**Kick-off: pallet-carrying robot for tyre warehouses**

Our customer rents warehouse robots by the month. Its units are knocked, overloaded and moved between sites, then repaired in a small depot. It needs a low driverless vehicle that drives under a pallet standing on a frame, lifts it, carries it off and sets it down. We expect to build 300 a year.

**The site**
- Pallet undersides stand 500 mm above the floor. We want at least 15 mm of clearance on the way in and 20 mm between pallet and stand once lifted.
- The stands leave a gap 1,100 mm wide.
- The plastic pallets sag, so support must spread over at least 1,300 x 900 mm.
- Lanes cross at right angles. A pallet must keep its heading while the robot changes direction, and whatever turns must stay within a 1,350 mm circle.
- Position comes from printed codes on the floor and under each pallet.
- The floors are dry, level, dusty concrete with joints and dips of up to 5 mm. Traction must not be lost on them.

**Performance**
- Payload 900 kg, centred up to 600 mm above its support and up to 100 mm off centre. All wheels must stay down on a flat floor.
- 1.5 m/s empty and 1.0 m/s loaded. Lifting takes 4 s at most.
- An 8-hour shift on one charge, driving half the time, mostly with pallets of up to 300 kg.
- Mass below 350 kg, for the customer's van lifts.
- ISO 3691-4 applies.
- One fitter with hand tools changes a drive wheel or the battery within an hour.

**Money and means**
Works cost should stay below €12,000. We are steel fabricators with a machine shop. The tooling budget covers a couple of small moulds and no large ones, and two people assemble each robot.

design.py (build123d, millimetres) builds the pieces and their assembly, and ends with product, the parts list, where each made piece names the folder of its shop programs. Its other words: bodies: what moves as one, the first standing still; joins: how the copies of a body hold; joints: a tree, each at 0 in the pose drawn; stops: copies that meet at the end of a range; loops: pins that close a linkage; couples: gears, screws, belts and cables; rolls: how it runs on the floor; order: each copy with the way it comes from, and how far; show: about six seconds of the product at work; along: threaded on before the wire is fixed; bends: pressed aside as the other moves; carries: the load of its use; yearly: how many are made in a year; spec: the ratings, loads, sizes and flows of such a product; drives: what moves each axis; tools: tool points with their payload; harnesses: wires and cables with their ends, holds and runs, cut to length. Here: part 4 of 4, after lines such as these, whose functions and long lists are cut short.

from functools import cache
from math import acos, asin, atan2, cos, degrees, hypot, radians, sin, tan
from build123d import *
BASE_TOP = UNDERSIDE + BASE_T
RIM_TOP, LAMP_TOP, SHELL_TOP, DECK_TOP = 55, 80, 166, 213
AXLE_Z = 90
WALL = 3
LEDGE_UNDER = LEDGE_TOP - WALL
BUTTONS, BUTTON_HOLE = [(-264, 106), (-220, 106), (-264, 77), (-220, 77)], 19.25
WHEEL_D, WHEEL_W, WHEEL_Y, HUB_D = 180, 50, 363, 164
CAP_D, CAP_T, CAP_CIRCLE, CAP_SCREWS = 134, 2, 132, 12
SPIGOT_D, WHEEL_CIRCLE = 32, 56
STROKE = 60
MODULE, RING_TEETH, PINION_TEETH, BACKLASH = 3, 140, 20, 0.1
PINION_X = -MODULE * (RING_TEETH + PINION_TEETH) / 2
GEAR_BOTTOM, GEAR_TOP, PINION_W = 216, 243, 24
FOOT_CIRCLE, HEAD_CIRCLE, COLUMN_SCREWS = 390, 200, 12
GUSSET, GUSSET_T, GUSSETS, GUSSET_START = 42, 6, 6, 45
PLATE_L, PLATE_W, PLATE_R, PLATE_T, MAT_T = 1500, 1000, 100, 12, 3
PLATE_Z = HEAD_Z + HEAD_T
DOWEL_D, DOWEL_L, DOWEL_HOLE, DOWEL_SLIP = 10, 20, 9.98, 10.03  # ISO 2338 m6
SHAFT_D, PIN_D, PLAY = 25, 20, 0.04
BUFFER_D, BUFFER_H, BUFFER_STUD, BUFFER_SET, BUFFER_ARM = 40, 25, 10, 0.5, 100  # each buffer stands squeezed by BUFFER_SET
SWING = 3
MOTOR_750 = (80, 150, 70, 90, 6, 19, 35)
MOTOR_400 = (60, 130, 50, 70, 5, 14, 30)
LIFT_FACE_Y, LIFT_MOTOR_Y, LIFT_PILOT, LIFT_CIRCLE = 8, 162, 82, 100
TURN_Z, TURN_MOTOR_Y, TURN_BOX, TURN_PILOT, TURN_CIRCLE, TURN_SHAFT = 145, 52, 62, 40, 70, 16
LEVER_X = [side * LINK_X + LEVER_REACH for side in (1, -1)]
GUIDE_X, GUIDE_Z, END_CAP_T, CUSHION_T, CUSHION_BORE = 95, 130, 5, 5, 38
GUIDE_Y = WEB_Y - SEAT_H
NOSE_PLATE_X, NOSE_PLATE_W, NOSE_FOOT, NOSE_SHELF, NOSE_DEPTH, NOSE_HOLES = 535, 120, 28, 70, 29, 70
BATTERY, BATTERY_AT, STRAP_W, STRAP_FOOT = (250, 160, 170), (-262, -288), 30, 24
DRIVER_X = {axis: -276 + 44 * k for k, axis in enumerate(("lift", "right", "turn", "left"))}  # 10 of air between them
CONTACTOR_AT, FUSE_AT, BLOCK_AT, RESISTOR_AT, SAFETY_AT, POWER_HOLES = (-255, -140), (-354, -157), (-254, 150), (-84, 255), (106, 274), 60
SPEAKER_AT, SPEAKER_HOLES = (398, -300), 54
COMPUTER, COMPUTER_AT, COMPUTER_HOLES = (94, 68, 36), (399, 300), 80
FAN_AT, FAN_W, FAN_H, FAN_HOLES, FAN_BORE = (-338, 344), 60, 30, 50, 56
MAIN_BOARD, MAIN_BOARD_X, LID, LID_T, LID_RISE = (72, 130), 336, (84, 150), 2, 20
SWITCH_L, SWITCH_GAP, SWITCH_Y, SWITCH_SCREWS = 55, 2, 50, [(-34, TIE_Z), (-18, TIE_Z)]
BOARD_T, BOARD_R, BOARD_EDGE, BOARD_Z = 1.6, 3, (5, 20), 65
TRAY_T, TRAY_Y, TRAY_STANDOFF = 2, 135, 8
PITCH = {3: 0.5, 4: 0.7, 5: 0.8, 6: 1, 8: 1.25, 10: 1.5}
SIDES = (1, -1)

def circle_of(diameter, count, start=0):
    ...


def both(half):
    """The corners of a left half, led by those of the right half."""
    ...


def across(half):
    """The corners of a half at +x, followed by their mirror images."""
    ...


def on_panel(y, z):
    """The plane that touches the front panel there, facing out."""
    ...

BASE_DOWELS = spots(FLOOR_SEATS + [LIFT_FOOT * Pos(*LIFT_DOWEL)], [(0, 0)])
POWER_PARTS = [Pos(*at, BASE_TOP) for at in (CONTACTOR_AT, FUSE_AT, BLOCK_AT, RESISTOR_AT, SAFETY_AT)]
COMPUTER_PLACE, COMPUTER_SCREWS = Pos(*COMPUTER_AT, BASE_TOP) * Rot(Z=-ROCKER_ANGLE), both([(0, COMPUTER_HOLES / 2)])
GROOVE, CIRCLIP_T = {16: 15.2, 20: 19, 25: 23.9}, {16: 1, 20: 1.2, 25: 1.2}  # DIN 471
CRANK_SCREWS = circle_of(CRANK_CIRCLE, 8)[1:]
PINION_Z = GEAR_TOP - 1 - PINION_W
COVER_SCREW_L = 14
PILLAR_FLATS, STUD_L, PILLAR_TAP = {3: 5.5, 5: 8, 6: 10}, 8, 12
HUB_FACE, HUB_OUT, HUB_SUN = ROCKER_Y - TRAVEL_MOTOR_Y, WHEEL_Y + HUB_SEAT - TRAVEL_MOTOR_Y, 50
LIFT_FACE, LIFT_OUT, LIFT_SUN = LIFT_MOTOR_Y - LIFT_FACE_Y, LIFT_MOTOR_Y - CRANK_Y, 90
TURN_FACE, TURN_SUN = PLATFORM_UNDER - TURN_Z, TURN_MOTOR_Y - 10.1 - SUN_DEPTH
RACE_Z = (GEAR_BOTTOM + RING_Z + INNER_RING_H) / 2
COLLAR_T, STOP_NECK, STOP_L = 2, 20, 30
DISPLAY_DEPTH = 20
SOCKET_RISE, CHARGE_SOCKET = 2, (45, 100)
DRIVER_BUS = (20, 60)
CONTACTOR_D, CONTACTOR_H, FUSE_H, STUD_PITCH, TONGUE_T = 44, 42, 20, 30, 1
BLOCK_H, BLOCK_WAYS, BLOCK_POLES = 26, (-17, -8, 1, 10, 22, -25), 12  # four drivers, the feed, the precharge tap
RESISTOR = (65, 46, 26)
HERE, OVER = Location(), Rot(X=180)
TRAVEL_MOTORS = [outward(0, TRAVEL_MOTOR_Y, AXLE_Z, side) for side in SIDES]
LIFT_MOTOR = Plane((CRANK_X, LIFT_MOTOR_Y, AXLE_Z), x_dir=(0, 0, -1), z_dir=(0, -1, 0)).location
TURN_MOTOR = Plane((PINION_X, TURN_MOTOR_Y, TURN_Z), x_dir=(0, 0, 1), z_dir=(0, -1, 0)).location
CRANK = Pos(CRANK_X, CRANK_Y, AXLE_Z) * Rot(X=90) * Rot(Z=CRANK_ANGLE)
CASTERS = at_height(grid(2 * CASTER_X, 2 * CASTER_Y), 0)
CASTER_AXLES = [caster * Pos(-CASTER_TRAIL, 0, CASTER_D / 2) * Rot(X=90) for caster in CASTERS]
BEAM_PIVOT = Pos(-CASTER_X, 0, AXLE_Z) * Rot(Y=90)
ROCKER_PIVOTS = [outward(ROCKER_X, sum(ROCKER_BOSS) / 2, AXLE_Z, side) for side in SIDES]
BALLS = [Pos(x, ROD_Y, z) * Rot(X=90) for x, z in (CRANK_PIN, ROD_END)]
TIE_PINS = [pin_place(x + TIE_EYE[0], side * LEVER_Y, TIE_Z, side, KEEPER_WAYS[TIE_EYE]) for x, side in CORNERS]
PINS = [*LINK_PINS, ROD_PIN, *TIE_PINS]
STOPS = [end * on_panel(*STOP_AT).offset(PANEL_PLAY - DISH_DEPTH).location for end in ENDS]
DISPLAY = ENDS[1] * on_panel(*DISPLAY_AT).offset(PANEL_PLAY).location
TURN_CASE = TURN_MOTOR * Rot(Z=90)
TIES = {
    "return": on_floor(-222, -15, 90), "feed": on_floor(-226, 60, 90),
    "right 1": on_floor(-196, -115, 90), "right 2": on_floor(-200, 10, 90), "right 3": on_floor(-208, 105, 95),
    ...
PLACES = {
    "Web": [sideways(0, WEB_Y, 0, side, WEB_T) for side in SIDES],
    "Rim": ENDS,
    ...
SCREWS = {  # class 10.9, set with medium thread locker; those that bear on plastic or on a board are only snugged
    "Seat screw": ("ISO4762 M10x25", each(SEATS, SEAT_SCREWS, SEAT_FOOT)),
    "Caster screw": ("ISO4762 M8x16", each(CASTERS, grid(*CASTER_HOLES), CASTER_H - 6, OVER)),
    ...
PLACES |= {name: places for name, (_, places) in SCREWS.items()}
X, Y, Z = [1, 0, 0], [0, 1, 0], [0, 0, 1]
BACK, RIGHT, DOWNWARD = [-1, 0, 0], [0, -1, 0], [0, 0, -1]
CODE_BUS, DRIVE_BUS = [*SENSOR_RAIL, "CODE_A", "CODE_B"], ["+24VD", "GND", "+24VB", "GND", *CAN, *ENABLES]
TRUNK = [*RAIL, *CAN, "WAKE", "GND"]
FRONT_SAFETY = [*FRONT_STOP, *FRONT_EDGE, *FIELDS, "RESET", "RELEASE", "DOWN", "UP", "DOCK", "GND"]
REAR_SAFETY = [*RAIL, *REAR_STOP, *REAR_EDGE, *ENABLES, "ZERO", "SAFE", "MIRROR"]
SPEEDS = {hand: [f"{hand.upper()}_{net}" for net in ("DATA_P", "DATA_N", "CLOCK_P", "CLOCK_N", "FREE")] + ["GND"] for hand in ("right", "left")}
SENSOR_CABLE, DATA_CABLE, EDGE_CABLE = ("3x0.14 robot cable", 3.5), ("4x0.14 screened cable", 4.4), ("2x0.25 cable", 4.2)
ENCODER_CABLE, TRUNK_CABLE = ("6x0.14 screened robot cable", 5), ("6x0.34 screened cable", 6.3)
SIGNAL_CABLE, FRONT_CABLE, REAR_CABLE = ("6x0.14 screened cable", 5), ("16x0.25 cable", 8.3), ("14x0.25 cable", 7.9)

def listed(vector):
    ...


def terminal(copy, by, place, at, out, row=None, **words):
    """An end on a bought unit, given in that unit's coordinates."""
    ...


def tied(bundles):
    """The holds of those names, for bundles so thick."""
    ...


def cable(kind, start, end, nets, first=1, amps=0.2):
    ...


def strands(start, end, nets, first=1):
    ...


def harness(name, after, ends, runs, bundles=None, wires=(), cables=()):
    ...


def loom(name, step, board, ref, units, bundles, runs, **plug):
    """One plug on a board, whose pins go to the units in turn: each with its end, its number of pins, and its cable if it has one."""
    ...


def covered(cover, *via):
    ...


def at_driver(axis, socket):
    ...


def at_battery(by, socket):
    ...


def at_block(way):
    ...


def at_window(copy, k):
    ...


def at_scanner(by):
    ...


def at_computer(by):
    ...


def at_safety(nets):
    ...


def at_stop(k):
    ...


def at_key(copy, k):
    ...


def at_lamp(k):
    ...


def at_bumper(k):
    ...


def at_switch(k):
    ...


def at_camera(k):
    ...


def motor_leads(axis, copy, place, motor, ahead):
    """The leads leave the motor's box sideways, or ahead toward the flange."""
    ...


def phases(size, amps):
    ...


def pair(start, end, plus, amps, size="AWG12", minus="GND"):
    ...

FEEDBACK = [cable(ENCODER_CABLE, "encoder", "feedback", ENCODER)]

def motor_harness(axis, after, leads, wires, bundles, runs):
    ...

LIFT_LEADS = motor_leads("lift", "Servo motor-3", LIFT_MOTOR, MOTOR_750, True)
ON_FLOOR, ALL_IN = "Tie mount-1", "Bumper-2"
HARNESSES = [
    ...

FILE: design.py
    *(
        harness(f"{axis.title()} supply", ON_FLOOR, {"block": at_block(k), "driver": at_driver(axis, "supply")},
            [["block", length, [BLOCK_AT[0] + BLOCK_WAYS[k] + 6 + 5 * k, 180, 98], [DRIVER_X[axis] + 4 - 4 * k, 235, 110], "driver"]],
            wires=pair("block", "driver", "DRIVES", 10 if axis == "turn" else 18, "6 mm2"))
        for k, (axis, length) in enumerate(zip(DRIVER_X, (135, 140, 155, 175)))
    ),
    harness(
        "Braking lead", ON_FLOOR, {"resistor": terminal("Braking resistor-1", "lead", POWER_PARTS[3], (-20, 0, RESISTOR[2]), Z), "driver": at_driver("left", "resistor")},
        [["resistor", 120, [-112, 238, 118], "driver"]], wires=pair("resistor", "driver", "DUMP_P", 8, minus="DUMP_N"),
    ),
    motor_harness(
        "left", ON_FLOOR, motor_leads("left", "Servo motor-1", TRAVEL_MOTORS[0], MOTOR_750, False), phases(2.5, 19), {"left": 11.5},
        [covered("braid", "power", 130, [-115, 165, 60], "left"), ["encoder", 134, [-115, 160, 70], "left"]],
    ),
    motor_harness(
        "right", ON_FLOOR, motor_leads("right", "Servo motor-2", TRAVEL_MOTORS[1], MOTOR_750, False), phases(2.5, 19), {"right 1": 12, "right 2": 12, "right 3": 12, "right": 12},
        [covered("braid", "power", 191, [-165, -171, 58], "right 1"), ["encoder", 183, [-165, -160, 62], "right 1"],
            covered("braid", "right 1", 128, "right 2", 98, "right 3", 95, "right")],
    ),
    motor_harness(
        "turn", "@platform", motor_leads("turn", "Turn motor-1", TURN_CASE, MOTOR_400, True), phases(1.5, 11), {"turn": 10.5},
        [covered("braid", "power", 315, [-200, 80, 140], [-195, 40, 100], [-188, 85, 50], "turn"), ["encoder", 325, [-200, 80, 145], [-195, 35, 100], [-188, 85, 50], "turn"]],
    ),
    harness("Lift motor", ON_FLOOR, LIFT_LEADS[0], [covered("braid", "power", 170, [-305, 228, 130], [-272, 222, 85], "stage")], wires=phases(2.5, 19)),
    harness("Lift encoder", ON_FLOOR, LIFT_LEADS[1], [["encoder", 165, [-312, 226, 136], [-280, 222, 105], "feedback"]], cables=FEEDBACK),
    *(
        harness(f"{b.title()} bus link", ON_FLOOR, {"a": at_driver(a, DRIVER_BUS[1]), "b": at_driver(b, DRIVER_BUS[0])},
            [covered("twisted", "a", 80, "b")], wires=strands("a", "b", DRIVE_BUS))
        for a, b in zip(DRIVER_X, list(DRIVER_X)[1:])
    ),
    harness(
        "Charging lead", "Battery strap-1",
        {"dock": at_window("Charging socket-1", 1), "pack": terminal("Battery-1", "XT60", Pos(*BATTERY_AT, BASE_TOP), (-BATTERY[0] / 2 - SOCKET_RISE, *CHARGE_SOCKET), BACK, Y)},
        [covered("braid", "dock", 145, [-512, -20, 112], [-516, -42, 62], [-522, -62, 50], "charge 1",
            176, [-547, -135, 46], [-530, -175, 46], [-505, -199, 50], "charge 2", 130, [-436, -242, 95], "pack")],
        {"charge 1": 9.8, "charge 2": 9.8}, pair("dock", "pack", "CHARGE", 25),
    ),
    loom("Battery data", "Battery strap-1", "Rear board", "J1", {"pack": (at_battery("Micro-Fit 2x3", "data"), 6)},
        {"data": 5}, [covered("twisted", "plug", 45, "data", 90, "pack")]),
    harness(
        "Trunk", "Battery strap-1",
        {"plug": {"board": "Rear board-1", "ref": "J2"}, "main": {"board": "Main board-1", "ref": "J1"}, "rear": at_safety(REAR_SAFETY), "front": at_safety(FRONT_SAFETY),
            "speed": at_safety(SPEEDS["right"] + SPEEDS["left"]), **{hand: at_driver(hand, "speed") for hand in SPEEDS}},
        [["plug", 43, "trunk 1", 285, [-348, 200, 192], [-290, 250, 185], "trunk 2", 80, "trunk 3", 80, "trunk 4", 126, "trunk 5", 98, "trunk 6", 91, "trunk 7", 210, [336, 180, 125], [328, 120, 76], "main"],
            ["trunk 4", 175, [35, 250, 160], [76, 282, 135], "rear"], ["trunk 6", 130, [135, 238, 146], [112, 260, 125], "front"],
            ["right", 85, "trunk 2"], ["left", 80, "trunk 3"], ["trunk 4", 245, [30, 262, 176], [85, 300, 158], [130, 294, 135], "speed"]],
        {f"trunk {k}": d for k, d in enumerate((14, 15, 15, 15, 6.3, 14.6, 14.6), 1)},
        cables=[cable(TRUNK_CABLE, "plug", "main", TRUNK, 1, 1.5), cable(REAR_CABLE, "plug", "rear", REAR_SAFETY, len(TRUNK) + 1, 0.4),
            cable(FRONT_CABLE, "main", "front", FRONT_SAFETY, len(TRUNK) + 1),
            *(cable(SIGNAL_CABLE, "speed", hand, nets, 1 + k * len(nets)) for k, (hand, nets) in enumerate(SPEEDS.items()))],
    ),
    loom(
        "Drive bus", "Battery strap-1", "Rear board", "J4", {"driver": (at_driver("lift", DRIVER_BUS[0]), len(DRIVE_BUS)), "tap": (at_block(5), 1)}, {"bus 1": 6, "bus 2": 6},
        [covered("braid", "plug", 44, "bus 1", 130, [-326, 198, 197], "bus 2"), covered("twisted", "bus 2", 120, [-274, 240, 196], [-272, 284, 196], "driver"),
            ["bus 2", 170, [-262, 214, 150], [-264, 200, 118], [-278, 172, 100], "tap"]],
    ),
    loom(
        "Coil", "Battery strap-1", "Rear board", "J6", {"contactor": (terminal("Contactor-1", "lead", POWER_PARTS[0], (-CONTACTOR_D / 2, 0, 20), BACK), 4),
            "zero": at_switch(3)}, {"coil": 5.6},
        [["plug", 50, "coil", 145, [-322, -148, 140], [-300, -138, 75], "contactor"], ["coil", 255, [-318, -160, 142], [-280, -160, 105], [-238, -120, 125], "zero"]],
    ),
    loom(
        "Rear left", ALL_IN, "Rear board", "J3",
        {"display": (terminal("Display-1", "lead", DISPLAY, (0, 0, -DISPLAY_DEPTH), DOWNWARD), 4), "floor": (at_window("Floor sensor-2", 3), 3, SENSOR_CABLE),
            "lamp": at_lamp(4), "bumper": at_bumper(2), "fan": (terminal("Fan-1", "lead", Pos(*FAN_AT, BASE_TOP), (-FAN_W / 2, -15, FAN_H - 6), BACK), 2)},
        {"rear left 1": 9.4, "rear left 2": 9.4, "rear left 3": 6.4, "floor 1": 3.5, "floor 2": 3.5},
        [
            covered("braid", "plug", 44, "rear left 1", 145, [-396, 205, 168], "rear left 2"), ["rear left 2", 135, [-430, 215, 85], "display"],
            ["rear left 2", 155, [-420, 230, 50], "floor 1", 165, [-528, 180, 42], [-545, 135, 42], "floor 2", 99, [-522, 62, 50], [-512, 34, 68], "floor"],
            ["rear left 2", 135, [-402, 235, 55], "rear left 3", 140, [-392, 355, 95], "lamp"], ["rear left 3", 150, [-385, 360, 43], [-355, 383, 43], "bumper"], ["rear left 3", 65, "fan"],
        ],
    ),
    loom(
        "Rear right", ALL_IN, "Rear board", "J5", {"stop": at_stop(2), "lamp": at_lamp(3)}, {"rear right 1": 5.5, "rear right 2": 5.5, "rear right 3": 3},
        [covered("braid", "plug", 50, "rear right 1", 140, [-397, -205, 164], "rear right 2"), ["rear right 2", 100, [-430, -210, 82], "stop"],
            ["rear right 2", 135, [-415, -235, 50], "rear right 3", 165, [-415, -345, 85], [-388, -378, 98], "lamp"]],
    ),
    loom(
        "Nose", "Battery strap-1", "Main board", "J2", {"scanner": (at_scanner("JST XH 6"), 6, SIGNAL_CABLE), "floor": (at_window("Floor sensor-1", 2), 3, SENSOR_CABLE)},
        {"nose": 8.5}, [["plug", 70, "nose", 140, "scanner"], ["nose", 110, "floor"]],
    ),
    harness(
        "Vision", "Battery strap-1", {"lan": at_computer("RJ45"), "usb": at_computer("USB-A"), "scanner": at_scanner("RJ45"), "camera": at_window("Obstacle camera-1", 0)},
        [["lan", 55, "link 1", 174, [505, 199, 48], [530, 175, 44], [547, 135, 45], "link 2", 146, [520, 58, 50], [506, 8, 95], "scanner"], ["usb", 40, "link 1"],
            ["link 2", 150, [521, 62, 55], [495, 35, 85], [488, 20, 118], "camera"]],
        {"link 1": 8, "link 2": 8},
        cables=[{"kind": "Cat6", "d": 4, "from": "lan", "to": "scanner", "amps": 0.1}, {"kind": "USB cable", "d": 4, "from": "usb", "to": "camera", "amps": 0.6}],
    ),
    loom(
        "Front left", ALL_IN, "Main board", "J3", {"stop": at_stop(1), "lamp": at_lamp(1),
            "computer": (terminal("Computer-1", "lead", COMPUTER_PLACE, (COMPUTER[0] / 2, -25, 10), X), 4, DATA_CABLE, 0.7)},
        {"front left 1": 7, "front left 2": 6.4, "lamp 1": 3, "lamp 2": 3},
        [["plug", 72, "front left 1", 73, "front left 2", 120, [425, 214, 70], "stop"], ["front left 2", 67, "computer"],
            ["front left 1", 97, "lamp 1", 125, [311, 263, 42], [313, 300, 42], "lamp 2", 115, [344, 372, 92], "lamp"]],
    ),
    loom(
        "Front right", ALL_IN, "Main board", "J4",
        {"power": at_key("Power button-1", 0), **{key: at_key(f"Button-{k}", k) for k, key in enumerate(("start", "reset", "release"), 1)}, "lamp": at_lamp(2),
            "speaker": (terminal("Speaker-1", "lead", Pos(*SPEAKER_AT, BASE_TOP), (0, 20, 24), Y), 2), "bumper": at_bumper(1)},
        {"front right 1": 8.8, "front right 2": 6.6, "front right 3": 3, "bumper 1": 4.2, "bumper 2": 4.2},
        [
            covered("braid", "plug", 71, "front right 1", 120, [372, -190, 45], "front right 2"), ["front right 2", 110, "power"],
            ["front right 2", 115, "start"], ["front right 2", 95, "reset"], ["front right 2", 105, "release"],
            ["front right 2", 72, "front right 3", 170, [416, -350, 95], "lamp"], ["front right 2", 85, [425, -244, 52], "speaker"],
            ["front right 1", 95, "bumper 1", 125, [311, -263, 43], [313, -300, 43], "bumper 2", 70, "bumper"],
        ],
    ),
    loom(
        "Middle", "Switch screw-1", "Main board", "J5", {"upper": at_camera(1), "lower": at_camera(2), "down": at_switch(1), "up": at_switch(2)},
        {"middle 1": 8.8, "middle 2": 8.8},
        [["plug", 75, "middle 1", 110, "middle 2", 170, "upper"], ["middle 2", 140, "lower"],
            ["plug", 155, [264, 20, 90], [245, 25, 130], "down"], ["plug", 115, [268, 14, 90], [258, 12, 126], "up"]],
        after="Lid pillar-1",
    ),
]


# ---------------------------------------------------------------- pieces


def some(name, *numbers):
    return [f"{name}-{n}" for n in numbers]


def every(*names):
    return [f"{name}-{k + 1}" for name in names for k in range(len(PLACES.get(name, [HERE])))]


def lot(name, k, size):
    """The k-th lot of so many copies, counted from 1."""
    return some(name, *range((k - 1) * size + 1, k * size + 1))


def place_of(copy):
    name, _, number = copy.rpartition("-")
    return PLACES[name][int(number) - 1]


def axis_of(copy, way=1):
    return [round(way * v, 6) for v in Plane(place_of(copy)).z_dir]


def made(material, finish, *names):
    return {name: {"folder": name.lower().replace(" ", "_"), "material": material, "finish": finish} for name in names}


def bought(name, finish, grams=None, **words):
    return {"bought": name, "finish": finish, **({"grams": grams} if grams else {}), **words}


def thread(d, start, end, male=False, pitch=None):
    return {"male": male, "d": d, "pitch": pitch or PITCH[d], "from": list(start), "to": list(end)}


def tapped(d, points, start, end):
    return [thread(d, (*point, start), (*point, end)) for point in points]


def coaxial(d, start, end, male=False, pitch=None):
    return [thread(d, (0, 0, start), (0, 0, end), male, pitch)]


def spacer(d, length, metal):
    return bought(f"hexagon spacer M{d} x {length}, male-female, {metal}", metal, material=metal, threads=coaxial(d, 0, -STUD_L, True) + coaxial(d, length, length - PILLAR_TAP))


def buffer(kind, finish, material):
    return bought(f"steel-faced rubber buffer {BUFFER_D} x {BUFFER_H} with an M8 stud, {kind}", finish, 75, material=material, threads=coaxial(8, 0, -BUFFER_STUD, True))


def motor_taps(motor):
    return tapped(motor[4], circle_of(motor[3], 4, 45), 0, 14)


ORANGE, CHARCOAL, BLACK = "#f4520c plastic", "#2b2e34 plastic", "#15171a plastic"
FRAME_PAINT, COLUMN_PAINT = "#3b3e44 paint", "#181b21 paint"
SERVO_750 = "servo motor 48 V 750 W 3000 rpm 2.4 Nm, 80 frame, with 24 V holding brake and 17-bit encoder"
SERVO_400 = "servo motor 48 V 400 W 3000 rpm 1.3 Nm, 60 frame, with 24 V holding brake and 17-bit encoder"
HUB_GEAR = "planetary wheel hub reducer 18:1, 90 frame, two bearings and oil seal, 700 kg"
LIFT_GEAR = "three-stage high-torque planetary reducer 250:1, 120 frame, flange output on taper roller bearings, 500 Nm"
TURN_GEAR = "right-angle planetary reducer 40:1, 60 frame, 40 Nm"
SLEWING = "sealed four-point slewing bearing 260 x 426, outer teeth m3 z140"
CASTER = "twin-wheel swivel castor 75 mm, crowned polyurethane treads, 400 kg"
BALL, PIVOT = (f"spherical plain bearing GE {d} C, PTFE lined, maintenance-free" for d in (PIN_D, SHAFT_D))
GUIDE = "self-aligning oilless bearing 25 x 42 x 20 for a sliding shaft, graphite-plugged bronze ball"
WINDOW_TAPS = tapped(4, across([(NOSE_HOLES / 2, 0)]), 0, 8)

PIECES = {
    **made("mild steel S235", FRAME_PAINT, "Base plate", "Rim", "Web", "Front member", "Rear member", "Outrigger", "Floor rib", "Pinion guard", "Caster guard", "Stepped guard"),
    **made("structural steel S355", FRAME_PAINT, "Left rocker", "Right rocker", "Rocker boss", "Caster beam", "Beam boss", "Caster pad"),
    **made("structural steel S355", FRAME_PAINT, "Lever shaft", "Lift lever", "Drive cheek", "Platform", "Drive foot", "Drive heel", "Drive bracket"),
    **made("structural steel S355", "zinc steel", "Pivot seat", "Platform lug", "Lift link", "Tie link", "Connecting rod", "End cap", "Wheel hub", "Buffer bar"),
    **made("mild steel S235", "zinc steel", "Panel post", "Stop bracket", "Pin keeper"),
    **made("alloy steel 42CrMo4", "blackened steel", "Rocker shaft", "Beam shaft", "Link pin", "Tie pin", "Crank", "Rod spacer", "Guide post", "Pinion"),
    **made("mild steel S235", COLUMN_PAINT, "Guard disc", "Column foot", "Column", "Column head", "Gusset"),
    **made("steel DC01", "#6d727c paint", "Side skirt", "End skirt"),
    **made("steel DC01", "zinc steel", "Nose bracket", "Camera bridge", "Switch bracket", "Battery strap", "Board tray", "Rod washer"),
    **made("aluminium 5052-H32", "aluminium", "Load plate"),
    **made("aluminium 5052-H32", "#33363c paint", "Hub cap"),
    **made("rubber NBR", "#8d9094 rubber", "Mat"),
    **made("rubber NBR", "black rubber", "Cushion"),
    **made("TPU", "#3a3d42 rubber", "Tyre"),  # polyurethane, 92 Shore A
    **made("ABS", ORANGE, "Front shell", "Rear shell", "Hatch"),
    **made("ABS", CHARCOAL, "Front cover", "Rear cover", "Wheel arch", "Seam strip"),
    **made("ABS", "#1d2026 plastic", "Front panel", "Rear panel", "Zero plug", "Board lid"),
    **made("acrylic", "#5cff62 plastic", "Lamp lens"),
    **made("acrylic", "clear", "Camera window"),
    **made("FR4", "green", "Main board", "Rear board", "Lamp board"),
    "Servo motor": bought(SERVO_750, BLACK, 2400),
    "Servo rotor": bought(SERVO_750, "steel", 800),
    "Turn motor": bought(SERVO_400, BLACK, 1350),
    "Turn rotor": bought(SERVO_400, "steel", 400),
    "Hub reducer": bought(HUB_GEAR, "steel", 2500, threads=motor_taps(MOTOR_750)),
    "Hub reducer input": bought(HUB_GEAR, "steel", 140),
    "Hub reducer output": bought(HUB_GEAR, "steel", 1200, threads=tapped(8, circle_of(WHEEL_CIRCLE, 6), HUB_OUT, HUB_OUT - 16)),
    "Lift reducer": bought(LIFT_GEAR, "steel", 6500, threads=motor_taps(MOTOR_750) + tapped(8, circle_of(LIFT_CIRCLE, 8, 22.5), LIFT_FACE, LIFT_FACE - 18)),
    "Lift reducer input": bought(LIFT_GEAR, "steel", 170),
    "Lift reducer output": bought(LIFT_GEAR, "steel", 2600, threads=tapped(8, CRANK_SCREWS, LIFT_OUT, LIFT_OUT - 16)),
    "Turn reducer": bought(TURN_GEAR, "aluminium", 1600, threads=motor_taps(MOTOR_400) + [thread(6, (TURN_FACE, y, TURN_MOTOR_Y + z),
        (TURN_FACE - 15, y, TURN_MOTOR_Y + z)) for y, z in circle_of(TURN_CIRCLE, 4, 45)]),
    "Turn reducer input": bought(TURN_GEAR, "steel", 90),
    "Turn reducer output": bought(TURN_GEAR, "steel", 250),
    "Slewing ring": bought(SLEWING, "blackened steel", 8000),
    "Ring gear": bought(SLEWING, "blackened steel", 9500, threads=tapped(8, circle_of(FOOT_CIRCLE, COLUMN_SCREWS), GEAR_TOP, GEAR_TOP - 20)),
    "Caster plate": bought(CASTER, "zinc steel", 530),
    "Caster fork": bought(CASTER, "zinc steel", 420),
    "Caster axle": bought(CASTER, "zinc steel", 110),
    "Caster wheel": bought(CASTER, "#a3202c plastic", 270),
    "Rod bearing outer": bought(BALL, "steel", 30),
    "Rod bearing inner": bought(BALL, "steel", 35),
    "Pivot bearing outer": bought(PIVOT, "steel", 55),
    "Pivot bearing inner": bought(PIVOT, "steel", 60),

    "Guide bearing outer": bought(GUIDE, "steel", 55),
    "Guide bearing inner": bought(GUIDE, "bronze", 62),
    "Link bush": bought("flanged bush 20 x 24 x 16, flange 28 x 2, oiled sintered bronze", "bronze", material="sintered bronze"),
    **{name: bought(f"retaining clip (circlip) DIN 471 {d} x {CIRCLIP_T[d]}", "blackened steel", material="spring steel", flexible=True)
        for name, d in (("Shaft ring", SHAFT_D), ("Pin ring", PIN_D), ("Pinion ring", TURN_SHAFT))},
    **{name: {"bought": f"ISO2338 {DOWEL_D}x{DOWEL_L}"} for name in ("Ring dowel", "Frame dowel")},
    "Tray standoff": {"bought": f"STANDOFF M3x{TRAY_STANDOFF}"},
    "Wheel buffer": buffer("natural rubber 55 Shore A, 320 N/mm", "black rubber", "rubber NR"),
    "Caster buffer": buffer("polyurethane 80 Shore A, 1100 N/mm", "#b9772a rubber", "TPU"),
    "Nose nut": {"bought": "CLINCH M6"},
    "Bracket nut": {"bought": "CLINCH M5"},
    **{name: {"bought": "CLINCH M4"} for name in ("Panel nut", "Scanner nut", "Camera nut", "Skirt nut")},
    "Hatch insert": {"bought": f"INSERT M3x{WALL}"},
    **dict.fromkeys(("Edge trim", "Gate trim"), bought("self-adhesive edge trim for 10 mm plate, EPDM", "black rubber", 4)),
    "Shell pillar": spacer(6, LEDGE_UNDER - BASE_TOP, "steel"),
    "Deck pillar": spacer(6, DECK_TOP - WALL - BASE_TOP, "steel"),
    "Arch pillar": spacer(5, RIM_TOP - BASE_TOP, "brass"),
    "Board pillar": spacer(3, BOARD_Z - BASE_TOP, "brass"),
    "Lid pillar": spacer(3, LID_RISE, "brass"),
    "Bumper": bought("self-adhesive safety edge 30 x 13, EPDM, 8k2 end resistor, with lead", "black rubber", 450),
    "Scanner": bought("navigation laser scanner 24 V 4 W, 240 degrees, Ethernet, with four switched obstacle fields and outputs for field clear and ready; not safety rated", BLACK, 180),
    "Obstacle camera": bought("3D obstacle camera 5 V 3 W, USB 3", "#30353f plastic", 150, threads=WINDOW_TAPS),
    "Charging socket": bought("dock charging socket, 2 poles, 60 V 30 A", BLACK, 140, threads=WINDOW_TAPS),
    "Floor sensor": bought("low obstacle sensor 24 V 1 W, time of flight, switching output", "#565b68 plastic", 50, threads=WINDOW_TAPS),
    "Power button": bought("latching push button 19 mm, 24 V 2 A, blue", "#3d7bff plastic", 20, threads=coaxial(19, 0, -14, True, 1)),
    "Button": bought("push button 19 mm, 24 V 2 A, black", "#3a3d44 plastic", 20, threads=coaxial(19, 0, -14, True, 1)),
    "Button nut": bought("panel nut M19 x 1", "zinc steel", 3, threads=coaxial(19, 0, 3, pitch=1)),
    "Stop button": bought("emergency stop head 22 mm, twist to release", "#d8141e plastic", 20, threads=coaxial(22, 0, -STOP_NECK, True, 1)),
    "Stop collar": bought("emergency stop collar 48 mm", "#f7d311 plastic", 4),
    "Contact block": bought("short contact block 2 NC 24 V 3 A with ring nut", BLACK, 30, threads=coaxial(22, 0, -12, pitch=1)),
    "Display": bought("serial display 3.2 inch, 5 V 0.6 W, with adhesive gasket", "#56688c plastic", 60),
    "Code camera": bought("code reading camera with ring light, 24 V 3 W, RS-485", BLACK, 110),
    "Proximity switch": bought("inductive proximity switch M12, 24 V PNP, 4 mm", "chrome", 25, threads=coaxial(12, 0, -SWITCH_L, True, 1)),
    "Switch nut": bought("sensor nut M12 x 1", "chrome", 4, threads=coaxial(12, 0, 4, pitch=1)),
    "Battery": bought("LiFePO4 battery pack 48 V 30 Ah, 90 A (150 A for 10 s), with protection board (BMS), thermistors, CAN, a switched and fused charging port and an auxiliary output fused at 5 A", "#27466e paint", 14000),
    "Servo driver": bought("servo driver 48 V 20 A (60 A peak), CANopen, with 24 V supplies for logic and brake, brake output, a socket with the encoder's signals and the brake release input, braking chopper, quick stop and two-channel safe torque off", "#4a4f57 paint", 450),
    "Contactor": bought("DC contactor 100 A with mirror contact, coil 24 V 3 W", BLACK, 190, threads=[thread(5, (*p, CONTACTOR_H), (*p, CONTACTOR_H + 10), True) for p in both([(0, STUD_PITCH / 2)])]),
    "Main fuse": bought("bolt-on fuse 58 V 80 A in its holder", BLACK, 50, threads=[thread(5, (*p, FUSE_H), (*p, FUSE_H + 10), True) for p in both([(0, STUD_PITCH / 2)])]),
    "Stud nut": {"bought": "ISO4032 M5"},
    "Contactor cover": bought("snap-on terminal cover, round, for two M5 studs", "#c0281e plastic", material="PP V0", flexible=True),
    "Fuse cover": bought("snap-on terminal cover, oblong, for two M5 studs", "#c0281e plastic", material="PP V0", flexible=True),
    "Terminal block": bought("distribution block 58 V 125 A, 2 poles, with four 30 A circuit breakers and one of 3 A, which reset once the supply is off", "grey plastic", 180),
    "Speaker": bought("loudspeaker 8 ohm 3 W, 66 mm", BLACK, 110),
    "Braking resistor": bought("braking resistor 1.5 ohm in an aluminium case, 2.5 kJ a stop", "aluminium", 130),
    "Safety controller": bought("safety controller 24 V 4 W, PL e, for stop buttons, switches and 8k2 safety edges, with speed monitor for two SSI encoders, instant and timed outputs", "#f7d311 plastic", 280),
    "Computer": bought("fanless navigation computer 24 V 12 W, with Ethernet, USB 3, CAN and Wi-Fi on two antennas", "#4a4f57 paint", 320),
    "Fan": bought("fan 24 V 3 W, 60 x 60, with finger guards and filter mat", BLACK, 70),
    "Tie mount": bought("self-adhesive cable tie mount 19 x 19", "white plastic", 1),
    **{name: {"bought": standard} for name, (standard, _) in SCREWS.items()},
    **{name: bought(SCREWS[name][0], "blackened steel") for name in ("Cap screw", "Panel screw", "Scanner screw")},
    **{name: bought(SCREWS[name][0], "zinc steel") for name in ("Column screw", "Skirt screw", "Plate screw")},
    "Cover screw": bought(f"button head screw with washer flange ISO 7380-2 M6 x {COVER_SCREW_L}, locking patch",
        "blackened steel", 4, threads=coaxial(6, 0, -COVER_SCREW_L, True)),
}

# ---------------------------------------------------------------- bodies, joins and joints

HANDS = [(1, "left", 1), (2, "right", -1)]
QUARTERS = ["front left", "front right", "rear left", "rear right"]
LOOSE_PINS = every("Link pin", "Tie pin")


def pinned(*numbers):
    return [LOOSE_PINS[k - 1] for k in numbers] + some("Pin keeper", *numbers) + some("Keeper screw", *numbers)


BODIES = {
    "frame": ["Base plate-1"],
    "caster beam": every("Caster beam", "Beam boss", "Beam shaft") + lot("Shaft ring", 3, 2) + some("Caster pad", 3, 4) + some("Caster plate", 3, 4) + lot("Caster screw", 2, 8)
    + lot("Pivot bearing inner", 3, 2),
    "platform": every("Platform", "Pinion guard", "Camera window", "Platform lug", "Lug screw", "Side skirt", "End skirt", "Skirt nut", "Skirt screw")
    + every("Guide post", "Cushion", "End cap", "End cap screw", "Post screw", "Slewing ring", "Ring screw", "Ring dowel")
    + every("Turn motor", "Turn reducer", "Turn motor screw", "Turn reducer screw") + pinned(5, 6, 7, 8) + ["Proximity switch-3"] + lot("Switch nut", 3, 2),
    "turntable": every("Ring gear", "Guard disc", "Zero plug", "Column foot", "Column", "Column head", "Gusset", "Column screw", "Load plate", "Plate screw", "Mat"),
    "pinion": every("Turn reducer output", "Pinion", "Pinion ring"),
    "turn rotor": every("Turn rotor", "Turn reducer input"),
    "crank": every("Lift reducer output", "Crank", "Crank screw", "Rod spacer", "Rod washer") + ["Pin ring-5", "Rod bearing inner-1"],
    "lift rotor": ["Servo rotor-3", "Lift reducer input-1"],
    "rod": every("Connecting rod", "Rod bearing outer"),
    "front levers": ["Lever shaft-1"] + lot("Lift lever", 1, 4) + pinned(1, 2, 10, 11) + lot("Pin ring", 1, 2) + lot("Pivot bearing inner", 4, 2),
    "rear levers": ["Lever shaft-2"] + lot("Lift lever", 2, 4) + every("Drive cheek") + pinned(3, 4, 9, 12, 13) + lot("Pin ring", 2, 2) + ["Rod bearing inner-2"]
    + lot("Pivot bearing inner", 5, 2),
}


def hinge(name, on, at, axis, **words):
    return {"name": name, "type": "hinge", "on": on, "moves": name, "at": list(at), "axis": axis, **words}


JOINTS = [
    {"name": "lift", "type": "slide", "on": "frame", "moves": "platform", "at": [GUIDE_X, GUIDE_Y, GUIDE_Z], "axis": Z, "range": [0, STROKE]},  # its motor turns the crank
    hinge("turntable", "platform", (0, 0, RACE_Z), Z),
    hinge("pinion", "platform", (PINION_X, 0, PINION_Z), Z),
    hinge("turn rotor", "platform", TURN_MOTOR.position, Y),
    hinge("front levers", "frame", (LEVER_X[0], 0, AXLE_Z), Y),
    hinge("rear levers", "frame", (LEVER_X[1], 0, AXLE_Z), Y),
    hinge("crank", "frame", CRANK.position, Y),
    hinge("lift rotor", "frame", LIFT_MOTOR.position, Y),
    hinge("rod", "crank", BALLS[0].position, Y),  # both ends of the rod are spherical bearings, which may also lean a few degrees
    hinge("caster beam", "frame", BEAM_PIVOT.position, X, range=[-SWING, SWING], holds_by="load"),  # beam and rockers swing where the floor is uneven
]
LOOPS = [{"between": ["rod", "rear levers"], "at": list(BALLS[1].position), "axis": Y}]
COUPLES = [
    {"follows": "pinion", "drive": "turntable", "ratio": -RING_TEETH / PINION_TEETH, "between": ["Pinion-1", "Ring gear-1"]},
    {"follows": "turn rotor", "drive": "pinion", "ratio": 40, "between": ["Turn reducer input-1", "Turn reducer output-1"], "unit": True},
    {"follows": "lift rotor", "drive": "crank", "ratio": 250, "between": ["Lift reducer input-1", "Lift reducer output-1"], "unit": True},
]
LIMITS = [
    {"joint": "lift", "at": 0, "between": ["Cushion-1", "Pivot seat-11"]},
    {"joint": "lift", "at": STROKE, "between": ["Cushion-3", "Pivot seat-11"]},
    *({"joint": "caster beam", "at": way * SWING, "between": ["Caster beam-1", "Base plate-1"]} for way in SIDES),
]
DRIVES = [  # the lift's force is its least, at mid-stroke, and is set by the reducer's 500 Nm
    {"joint": "lift", "by": ["Servo motor-3", "Servo rotor-3"], "rated": 14600, "peak": 20000, "speed": 20, "brake": True},
    {"joint": "turntable", "by": ["Turn motor-1", "Turn rotor-1"], "rated": 200, "peak": 450, "speed": 60, "brake": True},
]
for k, hand, side in HANDS:
    arm, rocker, wheel, rotor, tie = f"{hand.title()} rocker-1", f"{hand} rocker", f"{hand} wheel", f"{hand} rotor", f"{hand} tie"
    BODIES[rocker] = [arm] + [f"{name}-{k}" for name in ("Rocker boss", "Rocker shaft", "Caster pad", "Caster plate", "Hub reducer", "Servo motor")]
    BODIES[rocker] += lot("Shaft ring", k, 2) + lot("Caster screw", k, 4) + lot("Reducer screw", k, 8) + lot("Motor screw", k, 4) + lot("Pivot bearing inner", k, 2)
    BODIES[wheel] = [f"{name}-{k}" for name in ("Hub reducer output", "Wheel hub", "Tyre", "Hub cap")] + lot("Wheel screw", k, 6) + lot("Cap screw", k, CAP_SCREWS)
    BODIES[rotor] = [f"Servo rotor-{k}", f"Hub reducer input-{k}"]
    BODIES[tie] = [f"Tie link-{k}"] + some("Link bush", 8 + k, 10 + k)
    JOINTS += [
        hinge(rocker, "frame", ROCKER_PIVOTS[k - 1].position, Y, range=[-SWING, SWING], holds_by="load"),
        hinge(wheel, rocker, (0, side * (WHEEL_Y + WHEEL_W / 2), AXLE_Z), Y),
        hinge(rotor, rocker, TRAVEL_MOTORS[k - 1].position, Y),
        hinge(tie, "rear levers", TIE_PINS[1 + k].position, Y),
    ]
    LOOPS.append({"between": [tie, "front levers"], "at": list(TIE_PINS[k - 1].position), "axis": Y})
    COUPLES.append({"follows": rotor, "drive": wheel, "ratio": 18, "between": [f"Hub reducer input-{k}", f"Hub reducer output-{k}"], "unit": True})
    LIMITS += [{"joint": rocker, "at": way * SWING, "between": [arm, "Base plate-1"]} for way in SIDES]
    DRIVES.append({"joint": wheel, "by": [f"Servo motor-{k}", f"Servo rotor-{k}"], "rated": 40, "peak": 110, "speed": 955, "brake": True})
CASTER_WHEELS = {}
for k, quarter in enumerate(QUARTERS, 1):
    twins = {f"{quarter} caster {n}": [wheel] for n, wheel in enumerate(lot("Caster wheel", k, 2), 1)}
    CASTER_WHEELS |= twins
    BODIES |= {f"{quarter} swivel": [f"Caster fork-{k}", f"Caster axle-{k}"], **twins}
    BODIES[f"{quarter} link"] = [f"Lift link-{k}"] + some("Link bush", k, 4 + k)
    end, hand = quarter.split()
    JOINTS += [
        hinge(f"{quarter} swivel", f"{hand} rocker" if end == "front" else "caster beam", CASTERS[k - 1].position + (0, 0, AXLE_Z), Z),
        *(hinge(twin, f"{quarter} swivel", CASTER_AXLES[k - 1].position, Y) for twin in twins),
        hinge(f"{quarter} link", f"{end} levers", PINS[k - 1].position, Y),
    ]
    LOOPS.append({"between": [f"{quarter} link", "platform"], "at": list(PINS[3 + k].position), "axis": Y})


def joined(how, parts, others):
    """Pairs the two lists; a shorter second one serves equal shares of the first."""
    return [[part, others[k * len(others) // len(parts)], how] for k, part in enumerate(parts)]


ARMS = ["Left rocker-1", "Right rocker-1", "Caster beam-1"]
BUFFERED = [[pad, arm] for pad, arm in zip(every("Wheel buffer", "Caster buffer"), 2 * ARMS[:2] + 2 * ARMS[2:])]
PIVOT_SHAFTS = every("Rocker shaft", "Beam shaft")
JOINS = [
    # MAG fillet welds
    *joined("weld", every("Rim", "Web", "Front member", "Rear member", "Outrigger", "Floor rib", "Caster guard", "Stepped guard"), ["Base plate-1"]),
    *joined("weld", every("Outrigger"), every("Web")),
    *joined("weld", 2 * every("Front member", "Rear member"), every("Web")),
    *joined("weld", every("Rocker boss", "Beam boss"), ARMS),
    *joined("weld", every("Caster pad"), ARMS + ARMS[2:]),
    *joined("weld", every("Lift lever"), every("Lever shaft")),
    *joined("weld", every("Drive cheek"), ["Lever shaft-2"]),
    *joined("weld", every("Drive foot", "Drive heel"), ["Drive bracket-1"]),
    ["Pinion guard-1", "Platform-1", "weld"],
    *joined("weld", every("Column foot", "Column head", "Gusset"), ["Column-1"]),
    *joined("weld", every("Gusset"), every("Column foot", "Column head")),
    *joined("press", every("Pivot bearing outer", "Guide bearing outer"), every("Pivot seat")),
    *joined("press", every("Frame dowel"), len(BASE_DOWELS) * ["Base plate-1"] + every("Web")),
    *joined("press", every("Link bush"), 2 * every("Lift link") + 2 * every("Tie link")),
    *joined("press", every("Rod bearing outer"), ["Connecting rod-1"]),
    *joined("press", every("Ring dowel"), ["Platform-1"]),
    *joined("press", every("Tray standoff"), ["Board tray-1"]),
    *joined("press", every("Nose nut"), every("Nose bracket")),
    *joined("press", every("Scanner nut"), ["Nose bracket-1"]),
    *joined("press", every("Panel nut"), every("Panel post")),
    *joined("press", every("Camera nut"), ["Camera bridge-1"]),
    *joined("press", every("Bracket nut"), ["Switch bracket-1"]),
    *joined("press", every("Skirt nut"), every("Side skirt")),
    *joined("press", every("Hatch insert"), ["Front cover-1"]),  # the knurled inserts are melted in
    *joined("snap", every("Pin ring"), every("Tie pin", "Crank")),
    *joined("snap", every("Contactor cover", "Fuse cover"), every("Contactor", "Main fuse")),
    *joined("snap", every("Shaft ring"), PIVOT_SHAFTS),
    ["Pinion ring-1", "Turn reducer output-1", "snap"],
    *joined("overmould", every("Tyre"), every("Wheel hub")),  # into the knurl and grooves of the bare rim
    *joined("glue", every("Lamp lens"), every("Front shell", "Rear shell")),
    *joined("glue", every("Bumper"), every("Rim")),
    *joined("glue", every("Seam strip"), ["Rear cover-1"]),
    *joined("glue", every("Tie mount"), [carrier for carrier, _ in TIES.values()]),
    *joined("glue", every("Cushion"), every("Guide post", "End cap")),
    *joined("glue", every("Edge trim"), every("Web")),
    ["Gate trim-1", "Web-1", "glue"],
    ["Zero plug-1", "Guard disc-1", "glue"],
    ["Display-1", "Rear panel-1", "glue"],
    ["Camera window-1", "Platform-1", "glue"],  # on foam tape that peels off for service
    ["Mat-1", "Load plate-1", "glue"],
]

# ---------------------------------------------------------------- order of assembly


def put(parts, way=Z, travel=250):
    return [{"put": [parts] if isinstance(parts, str) else parts, "from": list(way), "travel": travel}]


def led(parts, *path):
    return [{"put": [parts] if isinstance(parts, str) else parts, "path": [list(move) for move in path]}]


def driven(parts, way=1, travel=45):
    """Screws, pins and rings go in along their own axes; those that share one go in together."""
    ways = {tuple(axis_of(part, way)): None for part in parts}
    return [step for axis in ways for step in put([part for part in parts if tuple(axis_of(part, way)) == axis], axis, travel)]


def aside(name, first, *steps):
    return [{"group": name, "steps": [{"put": [first] if isinstance(first, str) else first}, *(step for some_steps in steps for step in some_steps)]}]


def clinched(copy, nuts):
    return aside(copy.lower(), copy, driven(nuts, travel=15))


def fitted_seat(k):
    rings = [every(f"Pivot bearing {ring}", f"Guide bearing {ring}")[k - 1] for ring in ("outer", "inner")]
    return aside(f"seat {k}", f"Pivot seat-{k}", driven(rings, -1))


def seats_on(*numbers):
    return [step for k in numbers for step in fitted_seat(k) + put(f"@seat {k}", axis_of(f"Pivot bearing outer-{k}"), 40)]


def pivot_in(k, way):
    return seats_on(2 * k - 1, 2 * k) + put(PIVOT_SHAFTS[k - 1], way, 160) + driven(lot("Shaft ring", k, 2), travel=10)


def caster_on(k):
    return put([f"Caster {part}-{k}" for part in ("plate", "fork", "axle")] + lot("Caster wheel", k, 2), (0, 0, -1)) + driven(lot("Caster screw", k, 4), travel=20)


def pins_in(*numbers):
    """Each pin is pushed in, and its keeper is slid into the slot and screwed down."""
    slid = lambda k: led(f"Pin keeper-{k}", listed(Plane(PINS[k - 1]).x_dir * 5), axis_of(f"Pin keeper-{k}", 20), (0, 0, 150))
    return [step for k in numbers for step in driven([LOOSE_PINS[k - 1]], travel=65) + slid(k) + driven([f"Keeper screw-{k}"], travel=20)]


def link_on(k):
    steps = aside(f"link {k}", f"Lift link-{k}", driven(some("Link bush", k, 4 + k), -1)) + put(f"@link {k}") + pins_in(k)
    return steps + put(f"Platform lug-{k}") + pins_in(4 + k)


def levers_on(*corners):
    return [step for k, way in zip(corners, (Y, RIGHT)) for plate in lot("Lift lever", k, 2) for step in put(plate, way)] + [step for k in corners for step in link_on(k)]


def ties_pinned(*corners):
    return [step for k in corners for step in pins_in(9 + k) + driven([f"Pin ring-{k}"], travel=10)]


def motor_on(k, *path):
    return led([f"Servo motor-{k}", f"Servo rotor-{k}"], *path) + driven(lot("Motor screw", k, 4), travel=180)


def switch_in(k):
    return driven([f"Proximity switch-{k}"], -1, 60) + driven(lot("Switch nut", k, 2), travel=40)


def mounts_on(*carriers):
    return [mount for mount, (carrier, _) in zip(every("Tie mount"), TIES.values()) if carrier in carriers]


def panel_on(k, name, *fittings):
    out = (3 - 2 * k, 0, 0)
    stop = put(f"Contact block-{k}", listed(Plane(STOPS[k - 1]).y_dir), 120) + driven([f"Stop collar-{k}"]) + driven([f"Stop button-{k}"])
    return aside(name, f"{name.capitalize()}-1", *fittings) + put(f"@{name}", out, 150) + driven(lot("Panel screw", k, 2)) + stop


# Weldments are welded, reamed and coated, and tyres moulded on, before the line; here their pieces are put like any other
UNDER_ROCKER, *IN_GATE = (hold["tie"] for hold in tied(dict.fromkeys(("front left 2", "right", "turn", "left"), 0)).values())
ORDER = [{"put": ["Base plate-1"]}, *put(every("Caster guard", "Stepped guard")), *put(every("Web")), *put(every("Front member", "Rear member", "Outrigger", "Floor rib")),
    *put(every("Rim")), *driven(every("Frame dowel")), *put(every("Edge trim")), *led(["Gate trim-1"], (12, 0, -12), (0, 35, 0), (0, 0, 200)),
    *put(every("Wheel buffer") + some("Caster buffer", 1, 2)), *put(UNDER_ROCKER)]
for k, hand, side in HANDS:
    out, inward = (0, side, 0), (0, -side, 0)
    ORDER += aside(
        f"{hand} rocker", ARMS[k - 1], put(f"Rocker boss-{k}", out), put(f"Caster pad-{k}", DOWNWARD), pivot_in(k, out), caster_on(k),
        put([f"Hub reducer{part}-{k}" for part in ("", " input", " output")], inward), driven(lot("Reducer screw", k, 8)),
        aside(f"{hand} wheel", f"Wheel hub-{k}", put(f"Tyre-{k}", out)), put(f"@{hand} wheel", out), driven(lot("Wheel screw", k, 6)),
        put(f"Hub cap-{k}", out), driven(lot("Cap screw", k, CAP_SCREWS)),
    )
    ORDER += put(f"@{hand} rocker") + driven(lot("Seat screw", k, 4)) + motor_on(k, (0, -150 * side, 0), (0, 0, 200))
for k, hand, side in HANDS:
    stack = [f"Cushion-{k}", f"@seat {10 + k}", f"Cushion-{2 + k}", f"End cap-{k}"]
    ORDER += aside(f"{hand} guide", f"Guide post-{k}", fitted_seat(10 + k), *(put(part, DOWNWARD) for part in stack), driven([f"End cap screw-{k}"]))
    ORDER += led(f"@{hand} guide", (0, -15 * side, 0), (0, 0, 250)) + driven(lot("Seat screw", 10 + k, 2))
ORDER += aside("caster beam", ARMS[2], put("Beam boss-1", X), put(some("Caster pad", 3, 4), DOWNWARD), pivot_in(3, X), caster_on(3), caster_on(4))
ORDER += put("@caster beam") + driven(lot("Seat screw", 3, 4))
ORDER += aside("lift drive", "Drive bracket-1", put(every("Drive foot", "Drive heel"), DOWNWARD), put(every("Lift reducer", "Lift reducer input", "Lift reducer output"), Y),
    driven(every("Lift reducer screw"), travel=100))
ORDER += put("Terminal block-1") + put("@lift drive") + driven(every("Drive screw")) + motor_on(3, (0, 80, 0), (0, 0, 200))
ORDER += led("Crank-1", (0, -6, 0), (0, 0, 200)) + driven(every("Crank screw"), travel=220)
ORDER += put(every("Contactor", "Main fuse", "Servo driver", "Braking resistor", "Safety controller", "Computer", "Speaker", "Fan"))
ORDER += driven(every("Unit screw", "Fan screw"))
ORDER += led(IN_GATE, (0, 0, 5), (0, 35, 0), (0, 0, 200)) + put([mount for mount in mounts_on("Base plate-1") if mount not in (UNDER_ROCKER, *IN_GATE)])
ORDER += led(mounts_on("Web-1"), (0, 5, 0), (0, 0, 120)) + led(mounts_on("Web-2"), (0, -5, 0), (0, 0, 120)) + put(every("Stud nut")) + put(every("Contactor cover", "Fuse cover"))
ORDER += aside("cameras", "Camera bridge-1", driven(every("Camera nut")), put("Code camera-1"), put("Code camera-2", DOWNWARD),
    driven(every("Camera screw"))) + put("@cameras") + driven(some("Bracket screw", 5, 6))
ORDER += aside(  # it is pinned by hand on the bench, and a jig holds its links upright until the platform is on
    "linkage", "Lever shaft-2", put("Drive cheek-1", Y), put("Drive cheek-2", RIGHT), levers_on(3, 4),
    *(aside(f"{hand} tie", f"Tie link-{k}", driven(some("Link bush", 8 + k, 10 + k), -1)) + put(f"@{hand} tie") + ties_pinned(2 + k) for k, hand, _ in HANDS),
    aside("front levers", "Lever shaft-1", levers_on(1, 2)), put("@front levers", DOWNWARD), ties_pinned(1, 2), seats_on(7, 8, 9, 10),
)
ORDER += put("@linkage") + driven(lot("Seat screw", 4, 4) + lot("Seat screw", 5, 4))
ORDER += led("Rod spacer-1", (0, -26, 0), (0, 0, 200)) + aside("rod", "Connecting rod-1", *(put([f"Rod bearing outer-{k}", f"Rod bearing inner-{k}"], RIGHT) for k in (1, 2)))
ORDER += [{"put": ["@rod"], "turn": {"at": list(BALLS[0].position), "axis": Y, "angle": -25}, "path": [[0, -22, 0], [0, 0, 200]]}, *pins_in(9)]
ORDER += led("Rod washer-1", (0, -10, 0), (0, 0, 200)) + driven(["Pin ring-5"], travel=6)
ORDER += aside("limit switches", "Switch bracket-1", driven(every("Bracket nut")), switch_in(1), switch_in(2)) + put("@limit switches") + driven(every("Switch screw"))
ORDER += aside(
    "platform", "Platform-1", put(every("Pinion guard")), put(every("Ring dowel")),
    aside("turn drive", every("Turn reducer", "Turn reducer input", "Turn reducer output"), put(every("Turn motor", "Turn rotor"), Y), driven(every("Turn motor screw"))),
    put("@turn drive", DOWNWARD), driven(every("Turn reducer screw")), put("Pinion-1"), put("Pinion ring-1"), switch_in(3),
    *(clinched(f"Side skirt-{k}", lot("Skirt nut", k, 4)) + put(f"@side skirt-{k}", (0, side, 0)) for k, _, side in HANDS),
    driven(every("End skirt")), driven(every("Skirt screw")),
)
ORDER += put("@platform") + driven(every("Lug screw", "Post screw"))
for post, nut in zip(every("Panel post"), every("Panel nut")):
    ORDER += clinched(post, [nut]) + put(f"@{post.lower()}")
ORDER += put(every("Stop bracket")) + driven(every("Post foot screw", "Stop foot screw")) + put(every("Shell pillar", "Deck pillar", "Arch pillar", "Board pillar"))
ORDER += aside("front nose", "Nose bracket-1", driven(lot("Nose nut", 1, 2) + every("Scanner nut")), put(["Obstacle camera-1", "Floor sensor-1"], X),
    put("Scanner-1"), driven(some("Sensor screw", 1, 2, 5, 6) + every("Scanner screw"))) + put("@front nose")
ORDER += aside("rear nose", "Nose bracket-2", driven(lot("Nose nut", 2, 2)), put(["Charging socket-1", "Floor sensor-2"], BACK),
    driven(some("Sensor screw", 3, 4, 7, 8))) + put("@rear nose") + driven(lot("Bracket screw", 1, 4), travel=90)
ORDER += aside("tray", "Board tray-1", put(every("Tray standoff"), DOWNWARD), put(mounts_on("Board tray-1"))) + put("@tray") + driven(every("Tray screw"))
ORDER += put(every("Main board", "Rear board", "Lamp board")) + put(every("Lid pillar")) + driven(every("Board screw")[4:])
ORDER += put("Battery-1") + put("Battery strap-1") + driven(some("Bracket screw", 7, 8))
ORDER += panel_on(1, "front panel", put("Power button-1", on_panel(*BUTTONS[0]).z_dir), driven(every("Button")), driven(every("Button nut")))
ORDER += panel_on(2, "rear panel", put("Display-1", Plane(DISPLAY).z_dir))
ORDER += aside("buffer bar", "Buffer bar-1", driven(some("Caster buffer", 3, 4))) + put("@buffer bar") + driven(every("Bar screw"))
ORDER += put("Bumper-1", X, 350) + put("Bumper-2", BACK, 350) + put(every("Wheel arch")) + driven(every("Arch screw"))
ORDER += led("Board lid-1", (0, 0, 10), (10, 0, 0), (0, 0, 200)) + driven(lot("Board screw", 1, 4))
ORDER += aside("front shell", "Front shell-1", put(some("Lamp lens", 1, 2), DOWNWARD)) + put("@front shell", X, 500)
ORDER += aside("rear shell", "Rear shell-1", put(some("Lamp lens", 3, 4), DOWNWARD)) + led("@rear shell", (-5, 0, 0), (0, 0, 250)) + driven(every("Cover screw")[:2])
ORDER += aside("front cover", "Front cover-1", put(every("Hatch insert"))) + put("@front cover")
ORDER += put("Rear cover-1") + driven(every("Cover screw")[2:]) + put(every("Seam strip", "Hatch")) + driven(every("Hatch screw"))
ORDER += put(every("Slewing ring", "Ring gear")) + driven(every("Ring screw")) + put("Camera window-1") + aside("disc", "Guard disc-1", put("Zero plug-1")) + put("@disc")
ORDER += aside("column", "Column foot-1", put("Column-1"), put("Column head-1"),
    *(put(some("Gusset", k, GUSSETS + k), Plane(PLACES["Gusset"][k - 1]).x_dir) for k in range(1, GUSSETS + 1)))
ORDER += put("@column") + driven(every("Column screw")) + put("Load plate-1") + driven(every("Plate screw")) + put("Mat-1")

PAYLOAD = 900  # kg: the turntable's 1000, less column and plate

product = {
    "name": "Pallet-lifting AGV with riser column",
    "yearly": 300,
    "pieces": PIECES,
    "bodies": BODIES,
    "joins": JOINS,
    "joints": JOINTS,
    "stops": LIMITS,
    "bends": BUFFERED,
    "loops": LOOPS,
    "couples": COUPLES,
    "drives": DRIVES,
    "rolls": {"along": X, "wheels": [[f"{hand} wheel", f"Tyre-{k}"] for k, hand, _ in HANDS] + [[joint, *wheel] for joint, wheel in CASTER_WHEELS.items()]},
    "tools": [{"on": "Load plate-1", "at": [0, 0, PLATE_Z + PLATE_T + MAT_T], "payload_kg": PAYLOAD}],
    "carries": [{"on": ["Load plate-1"], "newtons": round(9.81 * PAYLOAD)}],
    "harnesses": HARNESSES,
    "order": ORDER,
    "show": [
        {"light": True, "seconds": 0.3},
        {"move": {"roll": 500}, "seconds": 1.2},
        {"move": {"lift": STROKE}, "seconds": 1.2},
        {"move": {"turntable": 90}, "seconds": 1.5},
        {"move": {"roll": 1000}, "seconds": 1.2},
        {"move": {"lift": 0}, "seconds": 1.2},
    ],
    "spec": {"size": [PLATE_L, PLATE_W, PLATE_Z + PLATE_T + MAT_T], "grams": 315000, "volts": 48, "run_hours": 8},
}
